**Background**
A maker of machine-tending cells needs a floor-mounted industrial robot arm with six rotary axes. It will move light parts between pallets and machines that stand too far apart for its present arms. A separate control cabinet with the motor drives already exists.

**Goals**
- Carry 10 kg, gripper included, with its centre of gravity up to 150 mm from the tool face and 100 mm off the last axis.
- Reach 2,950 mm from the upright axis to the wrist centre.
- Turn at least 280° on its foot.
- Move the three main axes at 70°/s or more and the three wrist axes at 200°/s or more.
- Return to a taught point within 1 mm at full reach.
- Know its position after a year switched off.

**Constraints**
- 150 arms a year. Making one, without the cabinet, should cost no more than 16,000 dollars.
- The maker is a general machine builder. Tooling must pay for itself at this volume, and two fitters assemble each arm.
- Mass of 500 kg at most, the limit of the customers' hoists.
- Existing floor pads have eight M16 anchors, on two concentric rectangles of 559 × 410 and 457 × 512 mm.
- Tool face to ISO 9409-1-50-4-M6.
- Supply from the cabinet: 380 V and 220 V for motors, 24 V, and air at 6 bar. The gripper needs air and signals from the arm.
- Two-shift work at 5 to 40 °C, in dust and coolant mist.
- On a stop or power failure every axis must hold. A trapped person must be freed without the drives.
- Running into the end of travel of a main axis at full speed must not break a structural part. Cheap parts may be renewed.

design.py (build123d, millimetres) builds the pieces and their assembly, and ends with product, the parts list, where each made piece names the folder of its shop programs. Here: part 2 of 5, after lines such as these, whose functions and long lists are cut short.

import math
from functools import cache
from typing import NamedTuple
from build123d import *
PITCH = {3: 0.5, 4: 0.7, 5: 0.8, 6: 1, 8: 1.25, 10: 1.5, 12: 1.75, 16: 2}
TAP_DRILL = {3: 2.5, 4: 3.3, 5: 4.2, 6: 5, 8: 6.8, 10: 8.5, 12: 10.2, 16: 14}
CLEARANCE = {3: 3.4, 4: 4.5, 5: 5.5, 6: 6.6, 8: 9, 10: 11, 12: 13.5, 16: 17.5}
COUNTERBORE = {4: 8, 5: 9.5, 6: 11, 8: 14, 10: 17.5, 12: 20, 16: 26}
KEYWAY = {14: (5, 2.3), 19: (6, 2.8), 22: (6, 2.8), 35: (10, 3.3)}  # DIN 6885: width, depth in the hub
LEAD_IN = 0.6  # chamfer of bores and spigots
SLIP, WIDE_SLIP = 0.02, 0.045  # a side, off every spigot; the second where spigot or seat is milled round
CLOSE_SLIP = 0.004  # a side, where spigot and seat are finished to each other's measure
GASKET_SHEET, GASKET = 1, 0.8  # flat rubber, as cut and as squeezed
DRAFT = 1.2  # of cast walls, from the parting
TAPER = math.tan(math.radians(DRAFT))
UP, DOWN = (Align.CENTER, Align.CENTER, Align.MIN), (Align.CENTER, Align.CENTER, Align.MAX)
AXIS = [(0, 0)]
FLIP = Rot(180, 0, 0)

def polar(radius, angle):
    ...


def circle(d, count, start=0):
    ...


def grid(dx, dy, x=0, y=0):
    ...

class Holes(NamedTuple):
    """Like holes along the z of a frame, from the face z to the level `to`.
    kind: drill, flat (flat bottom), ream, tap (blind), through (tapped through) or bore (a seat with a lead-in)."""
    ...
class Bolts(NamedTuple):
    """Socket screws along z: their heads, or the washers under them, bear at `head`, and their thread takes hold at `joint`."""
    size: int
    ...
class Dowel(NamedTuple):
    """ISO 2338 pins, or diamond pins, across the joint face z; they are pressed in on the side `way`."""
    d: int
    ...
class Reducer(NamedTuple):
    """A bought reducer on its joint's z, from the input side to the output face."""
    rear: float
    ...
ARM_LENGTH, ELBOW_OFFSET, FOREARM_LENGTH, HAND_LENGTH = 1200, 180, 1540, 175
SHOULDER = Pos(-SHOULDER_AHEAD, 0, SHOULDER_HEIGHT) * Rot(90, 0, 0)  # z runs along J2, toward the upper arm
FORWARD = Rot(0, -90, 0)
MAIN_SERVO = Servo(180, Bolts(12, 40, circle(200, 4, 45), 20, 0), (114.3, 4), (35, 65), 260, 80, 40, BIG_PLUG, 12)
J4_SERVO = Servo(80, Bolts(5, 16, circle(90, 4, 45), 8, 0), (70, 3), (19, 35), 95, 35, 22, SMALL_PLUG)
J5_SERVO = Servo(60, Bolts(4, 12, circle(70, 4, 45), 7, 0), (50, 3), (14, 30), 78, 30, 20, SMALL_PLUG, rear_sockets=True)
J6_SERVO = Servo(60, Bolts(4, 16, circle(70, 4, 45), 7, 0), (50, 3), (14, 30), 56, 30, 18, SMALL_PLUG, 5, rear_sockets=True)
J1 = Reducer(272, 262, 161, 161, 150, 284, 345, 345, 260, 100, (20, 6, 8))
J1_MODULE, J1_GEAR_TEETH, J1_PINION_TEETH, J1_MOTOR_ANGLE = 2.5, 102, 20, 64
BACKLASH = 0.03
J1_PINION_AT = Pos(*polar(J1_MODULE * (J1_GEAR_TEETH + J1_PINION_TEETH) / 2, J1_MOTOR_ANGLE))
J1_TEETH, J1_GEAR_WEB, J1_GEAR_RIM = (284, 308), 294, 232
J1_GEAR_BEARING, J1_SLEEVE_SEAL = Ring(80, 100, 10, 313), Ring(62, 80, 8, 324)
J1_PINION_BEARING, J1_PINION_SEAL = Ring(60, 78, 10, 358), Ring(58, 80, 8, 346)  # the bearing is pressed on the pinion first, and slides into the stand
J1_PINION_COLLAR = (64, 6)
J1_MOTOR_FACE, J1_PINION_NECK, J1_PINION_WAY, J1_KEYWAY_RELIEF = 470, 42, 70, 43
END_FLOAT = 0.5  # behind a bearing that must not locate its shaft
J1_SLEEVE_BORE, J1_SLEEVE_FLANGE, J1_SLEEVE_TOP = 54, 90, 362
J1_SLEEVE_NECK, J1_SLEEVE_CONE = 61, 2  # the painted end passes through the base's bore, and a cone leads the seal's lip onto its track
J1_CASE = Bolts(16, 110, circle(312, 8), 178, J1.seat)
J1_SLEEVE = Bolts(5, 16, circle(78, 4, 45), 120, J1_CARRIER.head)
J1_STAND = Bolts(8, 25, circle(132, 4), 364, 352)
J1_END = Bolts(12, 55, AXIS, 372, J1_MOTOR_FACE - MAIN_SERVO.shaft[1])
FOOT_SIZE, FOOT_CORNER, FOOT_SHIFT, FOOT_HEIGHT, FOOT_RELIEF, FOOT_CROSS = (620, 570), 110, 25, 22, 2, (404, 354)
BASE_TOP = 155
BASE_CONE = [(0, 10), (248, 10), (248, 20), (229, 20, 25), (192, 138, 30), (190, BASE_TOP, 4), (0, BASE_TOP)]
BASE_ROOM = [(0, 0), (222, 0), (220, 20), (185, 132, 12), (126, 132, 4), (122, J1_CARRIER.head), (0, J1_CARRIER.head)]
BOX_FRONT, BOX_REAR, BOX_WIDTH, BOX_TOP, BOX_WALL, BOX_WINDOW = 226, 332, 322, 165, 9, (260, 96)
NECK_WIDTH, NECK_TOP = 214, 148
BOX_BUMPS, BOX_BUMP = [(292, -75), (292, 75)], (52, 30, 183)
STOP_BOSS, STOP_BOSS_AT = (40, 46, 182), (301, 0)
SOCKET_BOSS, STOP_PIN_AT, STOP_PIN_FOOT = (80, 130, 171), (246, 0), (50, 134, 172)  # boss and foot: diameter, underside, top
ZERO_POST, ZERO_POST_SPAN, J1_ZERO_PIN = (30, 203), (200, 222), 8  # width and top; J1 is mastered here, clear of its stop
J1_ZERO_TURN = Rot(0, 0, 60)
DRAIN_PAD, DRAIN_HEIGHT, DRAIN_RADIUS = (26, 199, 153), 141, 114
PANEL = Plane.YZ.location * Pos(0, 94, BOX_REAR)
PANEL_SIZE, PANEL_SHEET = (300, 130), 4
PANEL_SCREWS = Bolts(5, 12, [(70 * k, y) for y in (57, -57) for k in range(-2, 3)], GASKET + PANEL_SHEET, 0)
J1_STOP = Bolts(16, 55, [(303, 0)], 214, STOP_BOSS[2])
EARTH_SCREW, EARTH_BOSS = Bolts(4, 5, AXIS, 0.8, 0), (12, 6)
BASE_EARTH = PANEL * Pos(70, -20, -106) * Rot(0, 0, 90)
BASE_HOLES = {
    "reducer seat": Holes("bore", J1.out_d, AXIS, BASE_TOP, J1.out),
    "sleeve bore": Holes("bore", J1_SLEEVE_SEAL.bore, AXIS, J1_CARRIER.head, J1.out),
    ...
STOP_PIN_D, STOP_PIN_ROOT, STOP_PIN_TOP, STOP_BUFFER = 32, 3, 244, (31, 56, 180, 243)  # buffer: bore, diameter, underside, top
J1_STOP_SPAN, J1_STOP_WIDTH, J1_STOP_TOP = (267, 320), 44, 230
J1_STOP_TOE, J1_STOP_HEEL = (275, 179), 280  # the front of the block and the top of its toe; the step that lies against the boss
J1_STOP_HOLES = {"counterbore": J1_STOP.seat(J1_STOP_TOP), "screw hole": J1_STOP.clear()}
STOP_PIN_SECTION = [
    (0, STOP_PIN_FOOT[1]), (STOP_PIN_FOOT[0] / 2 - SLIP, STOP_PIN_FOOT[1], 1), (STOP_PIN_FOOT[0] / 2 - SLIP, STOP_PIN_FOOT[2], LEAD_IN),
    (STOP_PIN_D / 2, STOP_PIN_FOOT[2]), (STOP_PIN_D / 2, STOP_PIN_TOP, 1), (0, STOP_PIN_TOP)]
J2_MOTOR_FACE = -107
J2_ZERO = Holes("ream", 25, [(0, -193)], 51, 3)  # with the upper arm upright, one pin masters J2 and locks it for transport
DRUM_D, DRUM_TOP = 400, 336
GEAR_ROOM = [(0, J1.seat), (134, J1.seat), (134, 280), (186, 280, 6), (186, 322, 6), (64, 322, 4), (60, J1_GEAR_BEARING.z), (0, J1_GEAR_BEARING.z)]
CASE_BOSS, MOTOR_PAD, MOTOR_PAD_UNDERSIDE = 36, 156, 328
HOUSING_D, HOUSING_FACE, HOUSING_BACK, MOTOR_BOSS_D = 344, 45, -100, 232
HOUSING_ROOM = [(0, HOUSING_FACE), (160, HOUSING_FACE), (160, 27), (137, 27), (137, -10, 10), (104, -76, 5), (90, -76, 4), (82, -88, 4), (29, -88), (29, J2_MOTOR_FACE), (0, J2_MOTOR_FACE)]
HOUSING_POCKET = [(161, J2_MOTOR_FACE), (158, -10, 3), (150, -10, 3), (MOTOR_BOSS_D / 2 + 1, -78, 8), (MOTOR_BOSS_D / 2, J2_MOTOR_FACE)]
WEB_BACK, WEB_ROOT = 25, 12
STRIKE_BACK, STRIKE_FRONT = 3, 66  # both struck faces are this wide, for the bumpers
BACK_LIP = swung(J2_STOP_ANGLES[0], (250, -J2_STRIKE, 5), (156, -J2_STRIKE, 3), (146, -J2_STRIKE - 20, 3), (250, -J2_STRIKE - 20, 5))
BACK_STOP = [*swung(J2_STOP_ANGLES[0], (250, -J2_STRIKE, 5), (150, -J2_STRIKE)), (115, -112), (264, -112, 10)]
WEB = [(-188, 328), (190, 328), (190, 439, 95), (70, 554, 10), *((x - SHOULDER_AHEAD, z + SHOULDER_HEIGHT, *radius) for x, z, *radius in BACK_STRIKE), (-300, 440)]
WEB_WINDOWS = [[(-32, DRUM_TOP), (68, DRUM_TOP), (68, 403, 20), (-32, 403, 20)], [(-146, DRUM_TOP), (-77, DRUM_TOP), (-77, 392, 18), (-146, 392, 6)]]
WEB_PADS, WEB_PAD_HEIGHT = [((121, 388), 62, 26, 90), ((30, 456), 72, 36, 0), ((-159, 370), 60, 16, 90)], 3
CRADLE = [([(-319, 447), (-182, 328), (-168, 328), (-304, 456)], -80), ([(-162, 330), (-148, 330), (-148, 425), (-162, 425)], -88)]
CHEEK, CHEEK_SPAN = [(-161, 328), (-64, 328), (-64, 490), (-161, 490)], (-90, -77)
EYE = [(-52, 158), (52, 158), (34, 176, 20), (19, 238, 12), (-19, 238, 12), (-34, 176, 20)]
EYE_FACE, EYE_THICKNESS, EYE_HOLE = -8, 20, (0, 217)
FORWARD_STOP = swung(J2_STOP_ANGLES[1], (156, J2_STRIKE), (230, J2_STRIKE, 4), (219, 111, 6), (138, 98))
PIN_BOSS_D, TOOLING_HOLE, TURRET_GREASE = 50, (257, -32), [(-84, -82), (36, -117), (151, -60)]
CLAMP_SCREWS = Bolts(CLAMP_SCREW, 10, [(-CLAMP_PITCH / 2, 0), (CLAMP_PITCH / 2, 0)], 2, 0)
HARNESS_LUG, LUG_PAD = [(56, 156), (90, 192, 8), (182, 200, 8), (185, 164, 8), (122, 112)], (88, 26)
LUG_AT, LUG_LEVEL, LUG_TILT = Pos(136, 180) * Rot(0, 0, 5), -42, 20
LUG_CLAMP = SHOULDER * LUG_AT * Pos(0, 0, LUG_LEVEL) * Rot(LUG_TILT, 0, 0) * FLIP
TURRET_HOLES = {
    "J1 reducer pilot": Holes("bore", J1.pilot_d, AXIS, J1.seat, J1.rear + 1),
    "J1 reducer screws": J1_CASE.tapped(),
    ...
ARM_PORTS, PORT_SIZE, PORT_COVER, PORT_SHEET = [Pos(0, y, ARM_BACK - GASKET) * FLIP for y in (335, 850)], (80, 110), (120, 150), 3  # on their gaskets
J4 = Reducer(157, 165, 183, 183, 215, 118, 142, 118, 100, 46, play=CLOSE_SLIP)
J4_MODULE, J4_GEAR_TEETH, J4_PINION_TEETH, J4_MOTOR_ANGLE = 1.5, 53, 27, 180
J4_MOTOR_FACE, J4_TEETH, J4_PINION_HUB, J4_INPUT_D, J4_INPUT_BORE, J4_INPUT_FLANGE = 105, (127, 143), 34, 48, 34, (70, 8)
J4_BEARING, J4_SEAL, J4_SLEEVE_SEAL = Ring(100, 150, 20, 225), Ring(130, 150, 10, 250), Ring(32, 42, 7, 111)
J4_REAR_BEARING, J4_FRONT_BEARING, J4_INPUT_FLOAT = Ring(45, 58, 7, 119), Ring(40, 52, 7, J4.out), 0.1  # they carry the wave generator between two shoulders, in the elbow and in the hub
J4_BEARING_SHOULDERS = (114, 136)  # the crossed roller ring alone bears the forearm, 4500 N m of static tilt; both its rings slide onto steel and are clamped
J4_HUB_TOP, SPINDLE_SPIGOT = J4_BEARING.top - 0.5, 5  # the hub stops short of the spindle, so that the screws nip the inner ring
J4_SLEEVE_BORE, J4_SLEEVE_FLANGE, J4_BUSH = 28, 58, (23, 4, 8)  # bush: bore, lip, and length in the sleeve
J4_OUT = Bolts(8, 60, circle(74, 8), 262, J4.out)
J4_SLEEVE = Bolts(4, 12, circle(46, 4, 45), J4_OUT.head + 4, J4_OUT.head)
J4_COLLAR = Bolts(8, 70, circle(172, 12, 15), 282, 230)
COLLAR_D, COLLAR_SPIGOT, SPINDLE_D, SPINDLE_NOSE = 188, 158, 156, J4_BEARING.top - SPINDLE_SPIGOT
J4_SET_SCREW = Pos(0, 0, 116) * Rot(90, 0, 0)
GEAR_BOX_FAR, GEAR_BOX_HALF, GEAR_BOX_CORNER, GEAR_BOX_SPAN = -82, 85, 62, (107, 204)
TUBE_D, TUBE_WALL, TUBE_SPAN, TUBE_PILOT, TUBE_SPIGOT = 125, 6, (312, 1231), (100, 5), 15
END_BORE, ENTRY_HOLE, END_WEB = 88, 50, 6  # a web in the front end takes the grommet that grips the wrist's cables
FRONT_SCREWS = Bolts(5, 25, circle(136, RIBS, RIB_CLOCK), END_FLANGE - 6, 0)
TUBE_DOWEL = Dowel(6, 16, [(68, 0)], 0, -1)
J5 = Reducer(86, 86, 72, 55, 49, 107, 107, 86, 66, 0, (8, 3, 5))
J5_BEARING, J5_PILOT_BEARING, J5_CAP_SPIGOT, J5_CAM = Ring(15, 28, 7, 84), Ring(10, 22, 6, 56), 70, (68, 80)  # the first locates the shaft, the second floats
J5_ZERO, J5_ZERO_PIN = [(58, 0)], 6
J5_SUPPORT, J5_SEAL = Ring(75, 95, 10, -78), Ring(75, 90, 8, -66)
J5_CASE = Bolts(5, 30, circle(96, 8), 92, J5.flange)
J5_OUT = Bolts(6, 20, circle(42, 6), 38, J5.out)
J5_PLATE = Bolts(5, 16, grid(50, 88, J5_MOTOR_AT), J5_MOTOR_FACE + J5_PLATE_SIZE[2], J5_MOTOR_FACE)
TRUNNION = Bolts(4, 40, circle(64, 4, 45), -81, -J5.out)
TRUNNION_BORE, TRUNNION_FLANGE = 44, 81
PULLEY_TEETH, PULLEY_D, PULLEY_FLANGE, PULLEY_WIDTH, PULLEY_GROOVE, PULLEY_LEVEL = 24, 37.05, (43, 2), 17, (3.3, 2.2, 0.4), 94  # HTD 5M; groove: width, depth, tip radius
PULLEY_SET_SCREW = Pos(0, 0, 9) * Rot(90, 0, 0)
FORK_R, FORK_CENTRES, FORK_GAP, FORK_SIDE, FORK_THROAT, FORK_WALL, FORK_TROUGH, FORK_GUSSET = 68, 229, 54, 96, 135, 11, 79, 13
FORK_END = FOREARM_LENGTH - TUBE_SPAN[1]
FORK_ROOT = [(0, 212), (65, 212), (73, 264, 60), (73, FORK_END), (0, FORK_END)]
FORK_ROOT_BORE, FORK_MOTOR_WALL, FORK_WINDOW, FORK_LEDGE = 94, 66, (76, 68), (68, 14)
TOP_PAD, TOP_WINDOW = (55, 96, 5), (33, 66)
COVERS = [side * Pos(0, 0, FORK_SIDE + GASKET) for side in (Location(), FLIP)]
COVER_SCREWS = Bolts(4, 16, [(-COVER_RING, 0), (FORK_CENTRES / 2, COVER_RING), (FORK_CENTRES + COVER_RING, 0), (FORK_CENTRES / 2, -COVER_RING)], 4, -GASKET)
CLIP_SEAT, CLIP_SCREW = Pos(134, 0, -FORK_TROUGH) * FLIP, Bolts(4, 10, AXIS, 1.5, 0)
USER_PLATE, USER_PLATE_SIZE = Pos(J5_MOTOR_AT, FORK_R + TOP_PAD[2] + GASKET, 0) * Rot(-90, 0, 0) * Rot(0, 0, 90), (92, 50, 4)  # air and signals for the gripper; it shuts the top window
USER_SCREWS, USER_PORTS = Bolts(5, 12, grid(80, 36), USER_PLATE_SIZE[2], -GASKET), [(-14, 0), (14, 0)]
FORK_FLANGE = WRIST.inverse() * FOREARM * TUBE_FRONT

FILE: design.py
FORK_HOLES = {
    "reducer recess": Holes("bore", J5.flange_d + 1, AXIS, FORK_TROUGH, J5.flange),
    "reducer bore": Holes("bore", J5.body_d, AXIS, J5.flange, FORK_GAP),
    "reducer screws": J5_CASE.tapped(),
    "motor plate screws": J5_PLATE.tapped(through=FORK_MOTOR_WALL),
    "bearing seat": Holes("bore", J5_SUPPORT.sliding, AXIS, -FORK_TROUGH, J5_SUPPORT.top + END_FLOAT),  # the outer ring slides
    "seal seat": Holes("bore", J5_SEAL.outside, AXIS, J5_SUPPORT.top + END_FLOAT, J5_SEAL.top),
    "belt cover screws": COVER_SCREWS.tapped(COVERS[0]),
    "cable cover screws": COVER_SCREWS.tapped(COVERS[1]),
    "clip screw": CLIP_SCREW.tapped(CLIP_SEAT),
    "user plate screws": USER_SCREWS.tapped(USER_PLATE),
    "tube pilot": Holes("bore", TUBE_PILOT[0], AXIS, 0, -TUBE_PILOT[1] - 1, FORK_FLANGE),
    "tube screws": FRONT_SCREWS.tapped(FORK_FLANGE),
    "tube dowel": TUBE_DOWEL.hole(-1, FORK_FLANGE),
    "tommy bar hole": Holes("drill", 6, AXIS, FORK_ROOT[3][0], FORK_ROOT[3][0] - 8, Pos(FORK_END - 24, 0, 0) * Rot(-40, 0, 0)),
    "seal ledge": Holes("flat", J5.body_d + 1, AXIS, J5_SEAL.top, -FORK_GAP),  # the boring head passes it on its way to the reducer bore
    "zero pin hole": Holes("ream", J5_ZERO_PIN, J5_ZERO, -FORK_TROUGH, -FORK_GAP),
}

# ---------------------------------------------------------------- J6: levels along the axis, from J5
J6 = Reducer(124, 124, 136, 154, 158, 79, 79, 63, 48, 12, (6, 2.5, 4))
J6_RATIO, J6_HUB = 50, 145
J6_MOTOR_FACE, J6_CAM = 112, (127, 142)
J6_END = Bolts(5, 12, AXIS, J6_CAM[1] + 2, J6_CAM[1])
J6_MOTOR = Pos(0, 0, J6_MOTOR_FACE) * Rot(0, 180, 0)
J6_CASE = Bolts(4, 20, circle(71, 6), J6.flange, J6.seat)
J6_OUT = Bolts(4, 16, circle(22, 6), 164.5, J6.out)
NOSE_SCREWS = Bolts(4, 30, circle(98, 6, 30), 134, 115)
BARREL_HALF, NOSE_D, NOSE_FLAT, NOSE_PILOT = 52, 118, 98, 88
BARREL_ROOM, NOSE_ROOM, BARREL_PORT = (112, 36), (83, 30), 56
MOTOR_PLATE_D, NOSE_RING_D, NOSE_RING_STEP, NOSE_RING_END = 113, 110, 139, 147
FLANGE_D, FLANGE_BACK = 88, 148
FLANGE_PILOT, FLANGE_RECESS, FLANGE_PCD = (63, 6), (31.5, 6), 50  # ISO 9409-1-50-4-M6: pilot h8, recess H7
J6_REGISTER = (88, 3)  # a rim on the motor plate: the reducer is centred inside it and the nose ring outside
J6_ZERO, J6_ZERO_PIN = [(0, 37)], 4
NOSE_DOWEL = Dowel(4, 20, [polar(49, 60)], (NOSE_SCREWS.joint + J6.seat) / 2, 1)  # through the motor plate: it clocks the nose ring's zero pin hole to the tilt housing
TILT_HOUSING_HOLES = {
    "reducer output seat": Holes("bore", J5.out_d, AXIS, BARREL_HALF, J5.out),
    "reducer screws": J5_OUT.clear().from_behind(),
    "trunnion seat": Holes("bore", J5_SUPPORT.bore, AXIS, -BARREL_HALF, TRUNNION.joint),
    "reducer screw seats": J5_OUT.seat(BARREL_ROOM[1]),
    "trunnion screws": TRUNNION.tapped(through=-BARREL_ROOM[1]),
    "motor plate pilot": Holes("bore", NOSE_PILOT, AXIS, NOSE_SCREWS.joint, J6_MOTOR_FACE - 9, FORWARD),
    "nose screws": NOSE_SCREWS.tapped(FORWARD),
    "nose dowel": NOSE_DOWEL.hole(-1, FORWARD)._replace(z=NOSE_SCREWS.joint),
    "zero pin hole": Holes("ream", J5_ZERO_PIN, J5_ZERO, -BARREL_HALF, 8 - BARREL_HALF),
}
J6_PLATE_HOLES = {
    "motor screws": J6_SERVO.bolts.tapped(J6_MOTOR, through=J6_MOTOR_FACE - J6.seat).from_behind(),
    "reducer screws": J6_CASE.tapped(through=J6_MOTOR_FACE),
    "nose screws": NOSE_SCREWS._replace(head=J6.seat).clear(),
    "dowel hole": NOSE_DOWEL.hole(1)._replace(z=J6.seat, to=NOSE_SCREWS.joint),
}
NOSE_RING_HOLES = {
    "counterbores": NOSE_SCREWS.seat(NOSE_RING_STEP), "screw holes": NOSE_SCREWS.clear(to=J6.seat),
    "dowel hole": NOSE_DOWEL.hole(1)._replace(d=NOSE_DOWEL.d, z=J6.seat),
    "zero pin hole": Holes("ream", J6_ZERO_PIN, J6_ZERO, NOSE_RING_END, NOSE_RING_END - 4),
}
FLANGE_HOLES = {
    "counterbores": J6_OUT.seat(HAND_LENGTH - FLANGE_RECESS[1]), "reducer screws": J6_OUT.clear(),
    "tool screws": Holes("tap", 6, circle(FLANGE_PCD, 4, 45), HAND_LENGTH, HAND_LENGTH - 10),
    "tool dowel": Holes("ream", 6, [(0, FLANGE_PCD / 2)], HAND_LENGTH, HAND_LENGTH - 8),
    "zero pin hole": Holes("ream", J6_ZERO_PIN, J6_ZERO, HAND_LENGTH - FLANGE_PILOT[1], FLANGE_BACK),
}

# ---------------------------------------------------------------- Connector panel, harness, clamps and entry plates
SOCKETS_AT, SOCKET_FLANGE, SOCKET_CUTOUT, SOCKET_PITCH = [(35, 0), (105, 0)], (43, 113, 5), (35, 82), (32, 103)  # Han 16B bulkhead housings: power, signals
SOCKET_SEAT, SOCKET_TAIL, SOCKET_HEIGHT, SOCKET_LEVERS, SOCKET_KEY = PANEL_SCREWS.head + GASKET, 14, 29, (57, 126), 8
SOCKET_SCREWS = Bolts(4, 10, [p for at in SOCKETS_AT for p in grid(*SOCKET_PITCH, *at)], SOCKET_SEAT + SOCKET_FLANGE[2], PANEL_SCREWS.head)
BOARD_SIZE, BOARD_AT, BOARD_PITCH, SPACER = (70, 86, 1.6), (-90, 0), (60, 76), 10
BOARD = Pos(*BOARD_AT, GASKET - SPACER) * FLIP
ENCODER_PLUGS, SIGNAL_PLUG, BATTERY_PLUG = [(x, y) for y in (-26, -11, 4) for x in (-14, 14)], (0, 22), (-14, 35)
BOARD_SCREWS = Bolts(3, 6, grid(*BOARD_PITCH), BOARD_SIZE[2], 0)
SPACER_TAP = Holes("tap", 3, AXIS, 0, -6)
CLAMP_ROOM, CLAMP_SHEET, CLAMP_WIDTH, CLAMP_LENGTH = (46, 42), 2, 20, 82
LINER_LENGTH, LINER_SQUEEZE = 28, 1.5  # the split rubber block under each saddle is this much too high and too wide, and closes on its cables
CUFF_COLLAR = 4  # on each side of the saddle, against the pull of the conduit
CLAMPED = Pos(0, 0, CLAMP_ROOM[1] / 2) * Rot(90, 0, 0)  # z runs along the cables, toward the conduit
CONDUIT_D, CONDUIT_SOCKET = 34.5, (41, 20)  # corrugated, NW 29
CELL, BATTERY_THREAD, BATTERY_COLLAR, BATTERY_NECK, BATTERY_WALL = (26, 50), (32, 1.5), (40, 4), 10, 3  # a C cell; its holder opens outside the panel
BATTERY = Pos(-32, 22, SOCKET_SEAT)
BATTERY_MOUTH = BATTERY_COLLAR[1] + BATTERY_NECK
BATTERY_TOP = BATTERY_MOUTH + 8
BATTERY_FLOOR = BATTERY_TOP - CELL[1]
UNION_THREAD, UNION_TAIL, UNION_HEAD, AIR_INLET = (12, 1), 16, (17, 8), Pos(-32, -26, PANEL_SCREWS.head)
NUT_HEIGHT, THREAD_PLAY = 4, 0.25
PANEL_EARTH = Pos(70, -40, GASKET) * FLIP * Rot(0, 0, -90)
PANEL_HOLES = {
    "socket screws": SOCKET_SCREWS.tapped(through=GASKET),
    "board spacers": Holes("through", 3, grid(*BOARD_PITCH, *BOARD_AT), GASKET, PANEL_SCREWS.head),
    "earth screw": EARTH_SCREW.tapped(PANEL_EARTH, through=-PANEL_SHEET),
}
RING_LEADS = {"earth": 3.5, "J5 encoder": 6, "J5 motor": 7, "J4 encoder": 6, "J3 encoder": 6, "J4 motor": 7, "air": 6, "user": 6, "J6 motor": 7, "J6 encoder": 6}
ARM_LEADS = {"J3 motor": (10, (0, 0)), **{name: (d, seat) for (name, d), seat in zip(RING_LEADS.items(), circle(21.4, len(RING_LEADS)))}}  # diameter, and seat in the bundle
TURRET_LEADS = {"J1 motor": (13, (6.8, 0)), "J2 motor": (13, (-6.8, 0)), "J1 encoder": (6, (15.5, -7)), "J2 encoder": (6, (-15.5, -7))}
BASE_LEADS = {name: (d, (x, y + shift)) for leads, shift in ((ARM_LEADS, -7), (TURRET_LEADS, 13.3)) for name, (d, (x, y)) in leads.items()}
WRIST_LEADS = {name: (RING_LEADS[name], seat) for name, seat in zip(("air", "user", "J6 motor", "J6 encoder", "J5 motor", "J5 encoder"), circle(14, 6, 30))}
ENTRY_LIP, ENTRY_SPREAD = (56, 3), 1.1
GLAND, GLAND_THREAD, GLAND_TAIL, GLAND_COLLAR, GLAND_BEND = ARM_PORTS[0] * Rot(0, 0, -20), (ENTRY_HOLE, 1.5), 12, (58, 9), 45  # it turns the J2 conduit along the back of the arm
GLAND_TOP = PORT_SHEET + GLAND_COLLAR[1] + GLAND_BEND
HOSE_CLIP, HOSE_CLIP_HOUSING = (9, 0.7, 0.2), (22, 8)  # band: width, thickness, and how far it draws in the rubber; worm housing: length, height
COUPLER_D, COUPLER_LENGTH, COUPLER_PITCH, CLIP_WIDTH = {"J6 motor": 19, "J6 encoder": 15}, 90, 44, 12  # they differ in size and in key, and cannot be crossed
COUPLERS = {name: CLIP_SEAT * Pos(COUPLER_LENGTH / 2, side * COUPLER_PITCH / 2, d / 2) * FORWARD for (name, d), side in zip(COUPLER_D.items(), (-1, 1))}
HOLDER_AT, HOLDER_SIZE, HOLDER_SHEET, HOLDER_PITCH, HOLDER_POST = (-4, -6), 80, 6, 68, (8, 100)
HOLDER = Pos(*HOLDER_AT, GASKET - HOLDER_POST[1]) * FLIP * Rot(0, 0, 90)
HOLDER_TAPS = Holes("through", 5, [(way * HOLDER_PITCH / 2, 0) for way in (1, -1)], 0, HOLDER_SHEET)
POST_SCREWS = Bolts(5, 12, [(HOLDER_AT[0], HOLDER_AT[1] - x) for x, _ in HOLDER_TAPS.at], SOCKET_SEAT, GASKET)
POST_TAP = Holes("tap", 5, AXIS, 0, -12)
FOAM_SHEET, FOAM, BULKHEAD_HOLE = 10, 7, 58  # foam as cut and as squeezed: it shuts the connector box off from the open inside of the base
BULKHEAD = PANEL * HOLDER * Pos(0, 0, HOLDER_SHEET + FOAM)

# ---------------------------------------------------------------- Sections of the turned pieces: (radius, z, chamfer)
J1_SLEEVE_SECTION = [
    (J1_SLEEVE_BORE / 2, J1_SLEEVE.head, 1.5), (J1_SLEEVE_FLANGE / 2, J1_SLEEVE.head, LEAD_IN), (J1_SLEEVE_FLANGE / 2, J1_SLEEVE.joint),
    (J1_SLEEVE_SEAL.bore / 2 - SLIP, J1_SLEEVE.joint), (J1_SLEEVE_SEAL.bore / 2 - SLIP, J1_SLEEVE_SEAL.top), (J1_SLEEVE_NECK / 2, J1_SLEEVE_SEAL.top + J1_SLEEVE_CONE),
    (J1_SLEEVE_NECK / 2, J1_SLEEVE_TOP, 1), (J1_SLEEVE_BORE / 2, J1_SLEEVE_TOP, 1.5)]
J1_GEAR_TIP = J1_MODULE * (J1_GEAR_TEETH + 2) / 2
J1_GEAR_SECTION = [
    (J1_GEAR_BEARING.bore / 2, J1_GEAR_WEB, LEAD_IN), (J1_GEAR_RIM / 2, J1_GEAR_WEB, 1.5), (J1_GEAR_RIM / 2, J1_TEETH[0], LEAD_IN), (J1_GEAR_TIP, J1_TEETH[0]),
    (J1_GEAR_TIP, J1_TEETH[1]), (J1_GEAR_BEARING.bore / 2 + 3, J1_TEETH[1]), (J1_GEAR_BEARING.bore / 2 + 3, J1_GEAR_BEARING.z), (J1_GEAR_BEARING.bore / 2, J1_GEAR_BEARING.z, LEAD_IN)]
J1_PINION_TIP, J1_PINION_TEETH_SPAN = J1_MODULE * (J1_PINION_TEETH + 2) / 2, (J1_TEETH[0] - 1, J1_TEETH[1] + 1)
J1_PINION_TOP, J1_SOCKET_FLOOR = J1_MOTOR_FACE - MAIN_SERVO.shoulder, J1_END.joint - 9
J1_PINION_TRACK, J1_COLLAR_TOP = (J1_PINION_SEAL.z - 4, J1_PINION_BEARING.z - 1), J1_PINION_BEARING.top + J1_PINION_COLLAR[1]
J1_RELIEF_SPAN = (J1_SOCKET_FLOOR, J1_END.joint)  # the slotting tool runs out here
J1_PINION_SECTION = [
    (COUNTERBORE[12] / 2, J1_PINION_TEETH_SPAN[0]), (J1_PINION_TIP, J1_PINION_TEETH_SPAN[0]), (J1_PINION_TIP, J1_PINION_TEETH_SPAN[1]), (J1_PINION_NECK / 2, J1_PINION_TEETH_SPAN[1]),
    (J1_PINION_NECK / 2, J1_PINION_TRACK[0]), (J1_PINION_SEAL.bore / 2, J1_PINION_TRACK[0], 1.5), (J1_PINION_SEAL.bore / 2, J1_PINION_TRACK[1]), (J1_PINION_BEARING.seat, J1_PINION_BEARING.z),
    (J1_PINION_BEARING.seat, J1_PINION_BEARING.top), (J1_PINION_COLLAR[0] / 2, J1_PINION_BEARING.top), (J1_PINION_COLLAR[0] / 2, J1_COLLAR_TOP, LEAD_IN),
    (J1_PINION_SEAL.bore / 2 - 1, J1_COLLAR_TOP), (J1_PINION_SEAL.bore / 2 - 1, J1_PINION_TOP, 1), (MAIN_SERVO.shaft[0] / 2, J1_PINION_TOP, LEAD_IN), (MAIN_SERVO.shaft[0] / 2, J1_SOCKET_FLOOR),
    (CLEARANCE[12] / 2, J1_SOCKET_FLOOR), (CLEARANCE[12] / 2, J1_END.head), (COUNTERBORE[12] / 2, J1_END.head)]
J4_GEAR_TIP, J4_PINION_TIP = (J4_MODULE * (teeth + 2) / 2 for teeth in (J4_GEAR_TEETH, J4_PINION_TEETH))
J4_GEAR_SECTION = [(J4_INPUT_D / 2, J4_TEETH[0] + 1, LEAD_IN), (J4_GEAR_TIP, J4_TEETH[0] + 1), (J4_GEAR_TIP, J4_TEETH[1]), (J4_INPUT_D / 2, J4_TEETH[1], LEAD_IN)]
J4_PINION_BACK = J4_MOTOR_FACE + J4_SERVO.shoulder
J4_PINION_SECTION = [
    (J4_SERVO.shaft[0] / 2, J4_PINION_BACK, LEAD_IN), (J4_PINION_HUB / 2, J4_PINION_BACK, LEAD_IN), (J4_PINION_HUB / 2, J4_TEETH[0]), (J4_PINION_TIP, J4_TEETH[0]),
    (J4_PINION_TIP, J4_TEETH[1] + 1), (J4_SERVO.shaft[0] / 2, J4_TEETH[1] + 1, LEAD_IN)]
J4_PINION_HOLES = {"set screw": Holes("through", 5, AXIS, J4_PINION_HUB / 2, J4_SERVO.shaft[0] / 2 - 1, J4_SET_SCREW)}
COLLAR_SEAT, COLLAR_PILOT, HUB_JOURNAL = J4_BEARING.outside / 2 + CLOSE_SLIP, COLLAR_SPIGOT / 2 - CLOSE_SLIP, J4_BEARING.bore / 2 - CLOSE_SLIP
COLLAR_SECTION = [  # the bearing seat is as deep as the measured ring asks, for a nip of 0.03 against the elbow
    (COLLAR_SEAT, J4_BEARING.z + 0.5, LEAD_IN), (COLLAR_PILOT, J4_BEARING.z + 0.5, LEAD_IN), (COLLAR_PILOT, J4_COLLAR.joint),
    (COLLAR_D / 2, J4_COLLAR.joint, 2), (COLLAR_D / 2, J4_COLLAR.head, 1), (J4_SEAL.outside / 2 + 0.5, J4_COLLAR.head, LEAD_IN), (J4_SEAL.outside / 2 + 0.5, J4_SEAL.top + 3),
    (J4_SEAL.outside / 2, J4_SEAL.top + 1), (J4_SEAL.outside / 2, J4_SEAL.z), (J4_BEARING_SHOULDERS[1] / 2, J4_SEAL.z), (J4_BEARING_SHOULDERS[1] / 2, J4_BEARING.top), (COLLAR_SEAT, J4_BEARING.top)]
J4_HUB_BACK, J4_HUB_FLOOR = J4.out - 3, J4_FRONT_BEARING.top + J4_INPUT_FLOAT
J4_HUB_SECTION = [
    (J4_FRONT_BEARING.sliding / 2, J4.out, LEAD_IN), (J4.out_d / 2, J4.out), (J4.out_d / 2, J4_HUB_BACK, LEAD_IN), (J4_BEARING_SHOULDERS[0] / 2, J4_HUB_BACK, 1), (J4_BEARING_SHOULDERS[0] / 2, J4_BEARING.z),
    (HUB_JOURNAL, J4_BEARING.z), (HUB_JOURNAL, J4_HUB_TOP, LEAD_IN), (J4.bore / 2, J4_HUB_TOP, LEAD_IN), (J4.bore / 2, J4_HUB_FLOOR), (J4_FRONT_BEARING.sliding / 2, J4_HUB_FLOOR)]
SPINDLE_SECTION = [
    (J4_SLEEVE_SEAL.bore / 2, SPINDLE_NOSE), (J4.bore / 2 - SLIP, SPINDLE_NOSE, LEAD_IN), (J4.bore / 2 - SLIP, J4_BEARING.top), (J4_BEARING_SHOULDERS[0] / 2, J4_BEARING.top), (J4_BEARING_SHOULDERS[0] / 2, J4_BEARING.top + 1),
    (J4_SEAL.bore / 2 - SLIP, J4_BEARING.top + 1, 1.5), (J4_SEAL.bore / 2 - SLIP, J4_COLLAR.head + 2), (SPINDLE_D / 2, J4_COLLAR.head + 2, 1), (SPINDLE_D / 2, TUBE_SPAN[0], 1),
    (TUBE_PILOT[0] / 2, TUBE_SPAN[0], LEAD_IN), (TUBE_PILOT[0] / 2, J4_OUT.head, 2), (J4_SLEEVE_SEAL.bore / 2, J4_OUT.head, LEAD_IN)]
J4_SLEEVE_SECTION = [
    (J4_SLEEVE_BORE / 2, GEAR_BOX_SPAN[0]), (J4_SLEEVE_SEAL.bore / 2 - SLIP, GEAR_BOX_SPAN[0], 1), (J4_SLEEVE_SEAL.bore / 2 - SLIP, J4_SLEEVE.joint),
    (J4_SLEEVE_FLANGE / 2, J4_SLEEVE.joint), (J4_SLEEVE_FLANGE / 2, J4_SLEEVE.head, LEAD_IN), (J4_SLEEVE_BORE / 2, J4_SLEEVE.head, 1)]
J5_SHAFT_D = J5_SERVO.shaft[0]
J5_SHAFT_SECTION = [
    (0, J5_PILOT_BEARING.z), (J5_PILOT_BEARING.seat, J5_PILOT_BEARING.z, LEAD_IN), (J5_PILOT_BEARING.seat, J5_PILOT_BEARING.top), (J5_SHAFT_D / 2 - 0.01, J5_PILOT_BEARING.top, LEAD_IN),
    (J5_SHAFT_D / 2 - 0.01, J5_CAM[1]), (J5_BEARING.bore / 2 + 1, J5_CAM[1]), (J5_BEARING.bore / 2 + 1, J5_BEARING.z),
    (J5_BEARING.seat, J5_BEARING.z), (J5_BEARING.seat, PULLEY_LEVEL), (J5_SHAFT_D / 2 - 0.01, PULLEY_LEVEL), (J5_SHAFT_D / 2 - 0.01, PULLEY_LEVEL + PULLEY_WIDTH, LEAD_IN), (0, PULLEY_LEVEL + PULLEY_WIDTH)]
J5_CAP_SECTION = [
    (J5_BEARING.housing / 2, J5_CAM[1] + 1, 0.3), (20, J5_CAM[1] + 1), (21, J5.rear - 3), (J5_CAP_SPIGOT / 2 - SLIP, J5.rear - 3, LEAD_IN), (J5_CAP_SPIGOT / 2 - SLIP, J5.rear), (J5.flange_d / 2, J5.rear),
    (J5.flange_d / 2, J5_CASE.head, LEAD_IN), (21, J5_CASE.head), (20, J5_CASE.head + 1), (J5_BEARING.outside / 2 - 1.4, J5_CASE.head + 1), (J5_BEARING.outside / 2 - 1.4, J5_BEARING.top),
    (J5_BEARING.housing / 2, J5_BEARING.top)]
PULLEY_SECTION = [(J5_SHAFT_D / 2, 0, 0.3), (PULLEY_FLANGE[0] / 2, 0, 0.5), (PULLEY_FLANGE[0] / 2, PULLEY_FLANGE[1]), (PULLEY_D / 2, PULLEY_FLANGE[1]), (PULLEY_D / 2, PULLEY_WIDTH, 0.5), (J5_SHAFT_D / 2, PULLEY_WIDTH, 0.3)]
PULLEY_HOLES = {"set screw": Holes("through", 4, AXIS, PULLEY_D / 2, J5_SHAFT_D / 2 - 1, PULLEY_SET_SCREW)}
TRUNNION_SECTION = [
    (TRUNNION_BORE / 2, TRUNNION.head, 2), (TRUNNION_FLANGE / 2, TRUNNION.head, LEAD_IN), (TRUNNION_FLANGE / 2, J5_SUPPORT.z), (J5_SUPPORT.seat, J5_SUPPORT.z), (J5_SUPPORT.seat, J5_SUPPORT.top),
    (J5_SUPPORT.bore / 2 - SLIP, J5_SUPPORT.top + 1), (J5_SUPPORT.bore / 2 - SLIP, TRUNNION.joint, 1), (TRUNNION_BORE / 2, TRUNNION.joint, 2)]
J6_RIM = J6.seat + J6_REGISTER[1]
J6_PLATE_SECTION = [
    (J6_SERVO.pilot[0] / 2, J6_MOTOR_FACE, LEAD_IN), (NOSE_PILOT / 2 - SLIP, J6_MOTOR_FACE, LEAD_IN), (NOSE_PILOT / 2 - SLIP, NOSE_SCREWS.joint), (MOTOR_PLATE_D / 2, NOSE_SCREWS.joint, 1),
    (MOTOR_PLATE_D / 2, J6.seat, 1.5), (J6_REGISTER[0] / 2 - SLIP, J6.seat), (J6_REGISTER[0] / 2 - SLIP, J6_RIM, LEAD_IN), (J6.flange_d / 2 + SLIP / 2, J6_RIM, LEAD_IN),
    (J6.flange_d / 2 + SLIP / 2, J6.seat), (J6_SERVO.pilot[0] / 2, J6.seat, LEAD_IN)]
NOSE_RING_SECTION = [
    (J6_REGISTER[0] / 2, J6.seat, LEAD_IN), (NOSE_RING_D / 2, J6.seat, 1.5), (NOSE_RING_D / 2, NOSE_RING_STEP, 1), (FLANGE_D / 2, NOSE_RING_STEP), (FLANGE_D / 2, NOSE_RING_END, LEAD_IN),
    (J6.body_d / 2 + 0.5, NOSE_RING_END), (J6.body_d / 2 + 0.5, J6.flange + 5), (J6.flange_d / 2 + 0.5, J6.flange + 5), (J6.flange_d / 2 + 0.5, J6_RIM + 0.5), (J6_REGISTER[0] / 2, J6_RIM + 0.5)]
FLANGE_SECTION = [
    (0, J6.out), (J6.out_d / 2, J6.out), (J6.out_d / 2, J6.front + 1, LEAD_IN), (J6.body_d / 2 + 1, J6.front + 1), (J6.body_d / 2 + 1, FLANGE_BACK, LEAD_IN), (FLANGE_D / 2, FLANGE_BACK, LEAD_IN),
    (FLANGE_D / 2, HAND_LENGTH - FLANGE_PILOT[1], 1), (FLANGE_PILOT[0] / 2 - SLIP / 2, HAND_LENGTH - FLANGE_PILOT[1]), (FLANGE_PILOT[0] / 2 - SLIP / 2, HAND_LENGTH, LEAD_IN),
    (FLANGE_RECESS[0] / 2, HAND_LENGTH, LEAD_IN), (FLANGE_RECESS[0] / 2, HAND_LENGTH - FLANGE_RECESS[1]), (0, HAND_LENGTH - FLANGE_RECESS[1])]


# ================================================================ Sketches and holes that many pieces use
def chamfered(points):
    """The corners of a section, with each third number turned into a chamfer."""
    out = []
    for before, corner, after in zip(points[-1:] + points[:-1], points, points[1:] + points[:1]):
        if len(corner) == 2:
            out.append(corner)
            continue
        for other in (before, after):
            share = corner[2] / math.dist(corner[:2], other[:2])
            out.append(tuple(c + (o - c) * share for c, o in zip(corner[:2], other[:2])))
    return out

def rounded(points):
    """A polygon; a third number is the radius of that corner."""
    flat = [p[:2] for p in points]
    area = sum(a[0] * b[1] - a[1] * b[0] for a, b in zip(flat, flat[1:] + flat[:1]))
    with BuildSketch() as sketch:
        Polygon(*(flat if area > 0 else flat[::-1]), align=None)
        for x, y, radius in (p for p in points if len(p) == 3):
            fillet(sketch.vertices().sort_by_distance((x, y, 0))[0], radius)
    return sketch.sketch


def turned(points):
    return Plane.XZ * rounded(chamfered(points))


def cast_section(points):
    return Plane.XZ * rounded(points)


def band(inner, outer, z0, z1):
    return turned([(inner, z0), (outer, z0), (outer, z1), (inner, z1)])


def z_axis(frame):
    return Axis(frame.position, Plane(frame).z_dir)


def stadium(radius):
    with BuildSketch() as sketch:
        SlotCenterPoint((FORK_CENTRES / 2, 0), (0, 0), 2 * radius)
    return sketch.sketch


def drafted(outline, level):
    """Half of a cast body: it narrows from its outline on the parting, z = 0, to a level on either side."""
    with BuildPart() as half:
        extrude(outline, amount=level, dir=(0, 0, 1))
        draft(half.faces().filter_by(Plane.XY, reverse=True), Plane.XY, math.copysign(DRAFT, level))
    return half.part


def keyway(shaft):
    width, depth = KEYWAY[shaft]
    return rounded(grid(shaft / 2 + depth, width, (shaft / 2 + depth) / 2))


def involute_gear(module, teeth):
    """A 20 degree spur gear with a tooth on +x; each flank is the arc through three points of its involute."""
    pitch, angle = module * teeth / 2, math.radians(20)
    base, root, tip = pitch * math.cos(angle), pitch - 1.25 * module, pitch + module
    half = module * (math.pi / 2 - BACKLASH) / 2 / pitch + math.tan(angle) - angle
    low, gap = max(base, pitch - 1.1 * module), 180 / teeth
    flank = [(r, math.degrees(half - math.tan(math.acos(base / r)) + math.acos(base / r))) for r in (low, pitch, tip)]
    with BuildLine() as tooth:
        ThreePointArc(*(polar(r, -a) for r, a in flank))
        ThreePointArc(polar(tip, -flank[2][1]), (tip, 0), polar(tip, flank[2][1]))
        ThreePointArc(*(polar(r, a) for r, a in flank[::-1]))
        ThreePointArc(polar(low, flank[0][1]), polar(root, gap), polar(low, 2 * gap - flank[0][1]))
    return Face(Wire([Rot(0, 0, 2 * gap * k) * edge for k in range(teeth) for edge in tooth.edges()]))


def cut_teeth(module, teeth, span):
    blank = Face(Wire.make_circle(module * (teeth + 4) / 2), [involute_gear(module, teeth).outer_wire()])
    extrude(Pos(0, 0, span[0]) * blank, amount=span[1] - span[0], dir=(0, 0, 1), mode=Mode.SUBTRACT)


@cache
def hole_shape(kind, d, depth):
    """The room that one hole takes, from z = 0 down. Threads are plain, over a tap drill that runs two pitches on."""
    wall = [(d / 2, 0), (d / 2, -depth)]
    if kind == "bore":
        wall = [(d / 2 + LEAD_IN, 0), (d / 2, -LEAD_IN), (d / 2, -depth)]
    if kind == "tap":
        wall += [(TAP_DRILL[d] / 2, -depth), (TAP_DRILL[d] / 2, -depth - 2 * PITCH[d])]
    with BuildPart() as hole:
        revolve(turned([(0, 0), *wall, (0, wall[-1][1])]), Axis.Z)
    return hole.part


def drill(*groups):
    for holes in groups:
        with Locations(*holes.places()):
            add(hole_shape(holes.kind, holes.d, holes.depth), mode=Mode.SUBTRACT)


# ================================================================ Base
def foot_outline():
    return rounded([(x, y, FOOT_CORNER) for x, y in grid(*FOOT_SIZE, FOOT_SHIFT)])


def foot_cross():
    with BuildSketch() as cross:
        with Locations((FOOT_SHIFT, 0)):
            Rectangle(FOOT_CROSS[0], 2 * FOOT_SIZE[1])
            Rectangle(2 * FOOT_SIZE[0], FOOT_CROSS[1])
    return cross.sketch


def box_outline(inset):
    """The connector box and its neck from above, run out past the rear face."""
    half, neck, front = BOX_WIDTH / 2 - inset, NECK_WIDTH / 2 - inset, BOX_FRONT + inset
    return (rounded([(front, -half, 8), (BOX_REAR + 20, -half), (BOX_REAR + 20, half), (front, half, 8)]),
            rounded([(120, -neck), (front + 20, -neck), (front + 20, neck), (120, neck)]))


@cache
def base_skin():
    deck = FOOT_HEIGHT - FOOT_RELIEF
    box, neck = box_outline(0)
    with BuildPart() as housing:
        extrude(Plane.XY.offset(deck) * box, amount=BOX_TOP - deck, taper=DRAFT)
        fillet(housing.edges().group_by(Axis.Z)[-1].filter_by(lambda edge: edge.center().X < BOX_REAR + 10), 4)
        split(bisect_by=Plane.YZ.offset(BOX_REAR), keep=Keep.BOTTOM)
    with BuildPart() as throat:
        extrude(Plane.XY.offset(deck) * neck, amount=NECK_TOP - deck, taper=DRAFT)
        fillet(throat.edges().group_by(Axis.Z)[-1].filter_by(Axis.X), 8)
    with BuildPart() as skin:
        extrude(Plane.XY.offset(FOOT_RELIEF) * foot_outline(), amount=FOOT_HEIGHT - FOOT_RELIEF, taper=2)
        extrude(Plane.XY.offset(deck) * foot_cross(), amount=FOOT_RELIEF, mode=Mode.SUBTRACT)
        extrude(foot_outline() - foot_cross(), amount=FOOT_RELIEF)
        revolve(cast_section(BASE_CONE), Axis.Z)
        add([housing.part, throat.part])
        for places, (length, width, top) in ((BOX_BUMPS, BOX_BUMP), ([STOP_BOSS_AT], STOP_BOSS)):
            with BuildSketch(Plane.XY.offset(BOX_TOP)):
                with Locations(*places):
                    RectangleRounded(length, width, 5)
            extrude(amount=top - BOX_TOP, taper=3)
        with BuildSketch(Plane.XY.offset(SOCKET_BOSS[2])):
            with Locations(STOP_PIN_AT):
                Circle(SOCKET_BOSS[0] / 2)
        extrude(amount=NECK_TOP - SOCKET_BOSS[2] - 1, taper=-3)
        for inner, top in ((ZERO_POST_SPAN[0], ZERO_POST[1]), (BASE_ROOM[3][0], BASE_TOP - 5)):
            with BuildSketch(Plane.XY.offset(top)):
                with Locations(J1_ZERO_TURN * Pos((inner + ZERO_POST_SPAN[1]) / 2, 0)):
                    RectangleRounded(ZERO_POST_SPAN[1] - inner, ZERO_POST[0], 4)
            extrude(amount=deck - top, taper=-DRAFT)
        with BuildSketch(Plane.XY.offset(DRAIN_PAD[2])):
            with Locations((0, 10 - DRAIN_PAD[1])):
                Rectangle(DRAIN_PAD[0], 20)
        extrude(amount=-45, taper=-DRAFT)
    return skin.part


@cache
def base_room():
    deck = FOOT_HEIGHT - FOOT_RELIEF
    box, neck = box_outline(BOX_WALL + 2)
    with BuildPart() as room:
        extrude(Plane.XY.offset(deck) * box, amount=BOX_TOP - BOX_WALL - deck)
        split(bisect_by=Plane.YZ.offset(BOX_REAR - BOX_WALL), keep=Keep.BOTTOM)
        extrude(Plane.XY.offset(deck) * neck, amount=BASE_ROOM[3][1] - deck - 2)
        revolve(cast_section(BASE_ROOM), Axis.Z)
        with BuildSketch(Plane.YZ.offset(BULKHEAD.position.X)):
            Rectangle(NECK_WIDTH, 2 * BASE_TOP)
            with Locations((BULKHEAD.position.Y, BULKHEAD.position.Z)):
                Circle(BULKHEAD_HOLE / 2, mode=Mode.SUBTRACT)
        extrude(amount=-BOX_WALL, mode=Mode.SUBTRACT)
        with Locations((BULKHEAD.position.X, 0, 0)):
            Box(BOX_WALL, NECK_WIDTH, deck, align=(Align.MIN, Align.CENTER, Align.MIN), mode=Mode.SUBTRACT)
        with Locations((*STOP_PIN_AT, SOCKET_BOSS[1])):
            Cylinder(SOCKET_BOSS[0] / 2, SOCKET_BOSS[2] - SOCKET_BOSS[1], align=UP, mode=Mode.SUBTRACT)
        with Locations(BASE_EARTH):
            Cylinder(EARTH_BOSS[0] / 2, EARTH_BOSS[1] + 1, align=DOWN, mode=Mode.SUBTRACT)
        Cylinder(J1_SLEEVE_BORE / 2, BASE_TOP, align=UP)
        with BuildSketch(Plane(PANEL)):
            RectangleRounded(*BOX_WINDOW, 10)
        extrude(amount=-BOX_WALL)
    return room.part


@cache
def base_casting():
    with BuildPart() as casting:
        add(base_skin())
        add(base_room(), mode=Mode.SUBTRACT)
    return casting.part


def make_base():
    with BuildPart() as base:
        add(base_casting())
        drill(*BASE_HOLES.values())
    return base.part


def j1_stop_outline():
    return rounded([(x, y, 4) for x, y in grid(J1_STOP_SPAN[1] - J1_STOP_SPAN[0], J1_STOP_WIDTH, sum(J1_STOP_SPAN) / 2)])


def make_j1_stop():
    size = [2 * J1_STOP_WIDTH] * 3
    with BuildPart() as stop:
        extrude(Plane.XY.offset(STOP_PIN_FOOT[2]) * j1_stop_outline(), amount=J1_STOP_TOP - STOP_PIN_FOOT[2])
        with Locations((J1_STOP_TOE[0], 0, J1_STOP_TOE[1])):
            Box(*size, align=(Align.MAX, Align.CENTER, Align.MIN), mode=Mode.SUBTRACT)
        with Locations((J1_STOP_HEEL, 0, J1_STOP.joint)):
            Box(*size, align=(Align.MIN, Align.CENTER, Align.MAX), mode=Mode.SUBTRACT)
        drill(*J1_STOP_HOLES.values())
    return stop.part


def make_j1_stop_pin():
    with BuildPart() as pin:
        revolve(turned(STOP_PIN_SECTION), Axis.Z)
        fillet(pin.edges().filter_by_position(Axis.Z, STOP_PIN_FOOT[2], STOP_PIN_FOOT[2]).sort_by(SortBy.RADIUS)[0], STOP_PIN_ROOT)
    return pin.part


def make_connector_panel():
    with BuildPart() as panel:
        with BuildSketch(Plane.XY.offset(GASKET)):
            RectangleRounded(*PANEL_SIZE, 8)
            with Locations(*SOCKETS_AT):
                RectangleRounded(*SOCKET_CUTOUT, 2, mode=Mode.SUBTRACT)
            for place, (d, _) in ((BATTERY, BATTERY_THREAD), (AIR_INLET, UNION_THREAD)):
                with Locations((place.position.X, place.position.Y)):
                    Circle(d / 2 + THREAD_PLAY, mode=Mode.SUBTRACT)
        extrude(amount=PANEL_SHEET)
        drill(PANEL_SCREWS.clear(), POST_SCREWS.clear(), *PANEL_HOLES.values())
    return panel.part


def make_user_plate():
    with BuildPart() as plate:
        with BuildSketch():
            RectangleRounded(*USER_PLATE_SIZE[:2], 6)
            with Locations(*USER_PORTS):
                Circle(UNION_THREAD[0] / 2 + THREAD_PLAY, mode=Mode.SUBTRACT)
        extrude(amount=USER_PLATE_SIZE[2])
        drill(USER_SCREWS.clear())
    return plate.part


def make_user_gasket():
    with BuildPart() as gasket:
        with BuildSketch():
            RectangleRounded(*USER_PLATE_SIZE[:2], 6)
            RectangleRounded(*TOP_WINDOW[::-1], 3, mode=Mode.SUBTRACT)
        extrude(amount=-GASKET_SHEET)
        drill(USER_SCREWS.clear(to=-GASKET_SHEET))
    return gasket.part


def make_cable_holder():
    with BuildPart() as holder:
        with BuildSketch():
            RectangleRounded(HOLDER_SIZE, HOLDER_SIZE, 8)
            Circle(ENTRY_HOLE / 2, mode=Mode.SUBTRACT)
        extrude(amount=HOLDER_SHEET)
        drill(HOLDER_TAPS)
    return holder.part


def make_holder_gasket():
    with BuildPart() as gasket:
        with BuildSketch(Plane.XY.offset(HOLDER_SHEET)):
            RectangleRounded(HOLDER_SIZE, HOLDER_SIZE, 8)
            Circle(BULKHEAD_HOLE / 2, mode=Mode.SUBTRACT)
        extrude(amount=FOAM_SHEET)
    return gasket.part


def make_panel_gasket():
    with BuildPart() as gasket:
        with BuildSketch():
            RectangleRounded(*PANEL_SIZE, 8)
            RectangleRounded(*BOX_WINDOW, 10, mode=Mode.SUBTRACT)
        extrude(amount=GASKET_SHEET)
        drill(PANEL_SCREWS.clear())
    return gasket.part


def make_encoder_board():
    with BuildPart() as board:
        with BuildSketch():
            RectangleRounded(*BOARD_SIZE[:2], 3)
            with Locations(*BOARD_SCREWS.at):
                Circle(1.6, mode=Mode.SUBTRACT)
        extrude(amount=BOARD_SIZE[2])
    return board.part


def make_saddle_clamp():
    half, high, t = CLAMP_ROOM[0] / 2, CLAMP_ROOM[1], CLAMP_SHEET
    outer = [(CLAMP_LENGTH / 2, t), (half + t, t, t), (half + t, high + t, 2 * t)]
    inner = [(half, high, t), (half, 0, 2 * t), (CLAMP_LENGTH / 2, 0)]
    right = inner + outer
    with BuildPart() as clamp:
        extrude(Plane.XZ * rounded(right + [(-x, *rest) for x, *rest in right[::-1]]), amount=CLAMP_WIDTH / 2, both=True)
        drill(CLAMP_SCREWS.clear())
    return clamp.part


# ================================================================ Turret and J1 drive
@cache
def turret_gear_room():
    with BuildPart() as gear_room:
        revolve(cast_section(GEAR_ROOM), Axis.Z)
        with BuildSketch(Plane.XY.offset(GEAR_ROOM[2][1])):
            with PolarLocations(J1_CASE.at[0][0] + CASE_BOSS / 2, len(J1_CASE.at)):
                SlotCenterToCenter(CASE_BOSS, CASE_BOSS)
        extrude(amount=DRUM_TOP - J1.seat, mode=Mode.SUBTRACT)
        with Locations((0, 0, J1.seat)):
            Cylinder(J1_SLEEVE_SEAL.bore / 2 + 2, DRUM_TOP - J1.seat, align=UP)
        with Locations(J1_PINION_AT * Pos(0, 0, J1_STAND.joint)):
            Cylinder(J1_PINION_WAY / 2, J1_STAND.joint - J1_PINION_TEETH_SPAN[0] + 2, align=DOWN)
    return gear_room.part


def harness_pad():
    """The slanted seat of the clamp, on the back of the harness lug."""
    with BuildPart() as pad:
        extrude(SHOULDER * LUG_AT * Pos(0, 0, EYE_FACE - EYE_THICKNESS + 2) * rounded([(x, y, 4) for x, y in grid(*LUG_PAD)]), amount=-2 * EYE_THICKNESS, taper=DRAFT)
        split(bisect_by=Plane(LUG_CLAMP), keep=Keep.BOTTOM)
    return pad.part


@cache
def turret_casting():
    with BuildPart() as web:
        extrude(Plane.XZ.offset(WEB_BACK) * rounded(WEB), amount=HOUSING_FACE - WEB_BACK, taper=DRAFT)
        for window in WEB_WINDOWS:
            extrude(Plane.XZ * rounded(window), amount=HOUSING_FACE, mode=Mode.SUBTRACT)
        for at, length, width, angle in WEB_PADS:
            with BuildSketch(Plane.XZ.offset(HOUSING_FACE)):
                with Locations(at):
                    SlotOverall(length, width, rotation=angle)
            extrude(amount=WEB_PAD_HEIGHT, taper=20)
    with BuildPart() as casting:
        revolve(cast_section([(0, J1.seat), (DRUM_D / 2, J1.seat), (DRUM_D / 2, DRUM_TOP, 4), (0, DRUM_TOP)]), Axis.Z)
        with Locations(J1_PINION_AT * Pos(0, 0, MOTOR_PAD_UNDERSIDE)):
            Cylinder(MOTOR_PAD / 2, J1_STAND.joint - MOTOR_PAD_UNDERSIDE, align=UP)
        housing = [(0, HOUSING_FACE), (HOUSING_D / 2 - TAPER * HOUSING_FACE, HOUSING_FACE, 3), (HOUSING_D / 2, 0), (HOUSING_D / 2 + TAPER * HOUSING_BACK, HOUSING_BACK, 3),
                   (MOTOR_BOSS_D / 2 + 4, HOUSING_BACK), (MOTOR_BOSS_D / 2 + 4, J2_MOTOR_FACE), (0, J2_MOTOR_FACE)]
        revolve(SHOULDER * cast_section(housing), z_axis(SHOULDER))
        add(web.part)
        root = [(-WEB_BACK - 2, DRUM_TOP - 2), (WEB_ROOT + 1 - WEB_BACK, DRUM_TOP - 2), (WEB_ROOT + 1 - WEB_BACK, DRUM_TOP), (-WEB_BACK, DRUM_TOP, WEB_ROOT),
                (-WEB_BACK, DRUM_TOP + WEB_ROOT + 1), (-WEB_BACK - 2, DRUM_TOP + WEB_ROOT + 1)]
        extrude(Plane.YZ.offset(WEB[1][0]) * rounded(root), amount=WEB_WINDOWS[0][1][0] - WEB[1][0])
        for wall, back in CRADLE:
            extrude(Plane.XZ.offset(back) * rounded(wall), amount=WEB_BACK - back)
        extrude(Plane.XZ.offset(CHEEK_SPAN[0]) * rounded(CHEEK), amount=CHEEK_SPAN[1] - CHEEK_SPAN[0])
        extrude(SHOULDER * Pos(0, 0, EYE_FACE) * rounded(EYE), amount=-EYE_THICKNESS, taper=DRAFT)
        for stop, face in ((FORWARD_STOP, STRIKE_FRONT), (BACK_STOP, WEB_BACK)):
            extrude(SHOULDER * Pos(0, 0, STRIKE_BACK) * rounded(stop), amount=face - STRIKE_BACK, taper=DRAFT)
        extrude(SHOULDER * Pos(0, 0, HOUSING_FACE - 5) * rounded(BACK_LIP), amount=STRIKE_FRONT - HOUSING_FACE + 5, taper=DRAFT)
        extrude(SHOULDER * Pos(0, 0, EYE_FACE) * rounded(HARNESS_LUG), amount=-EYE_THICKNESS, taper=DRAFT)
        add(harness_pad())
        with Locations(*TURRET_HOLES["zero pin hole"].places()):
            Cone(PIN_BOSS_D / 2 + TAPER * J2_ZERO.depth, PIN_BOSS_D / 2, J2_ZERO.depth, align=DOWN)
        for room in (HOUSING_ROOM, HOUSING_POCKET):
            revolve(SHOULDER * cast_section(room), z_axis(SHOULDER), mode=Mode.SUBTRACT)
        add(turret_gear_room(), mode=Mode.SUBTRACT)
    return casting.part


def make_turret():
    with BuildPart() as turret:
        add(turret_casting())
        drill(*TURRET_HOLES.values())
    return turret.part
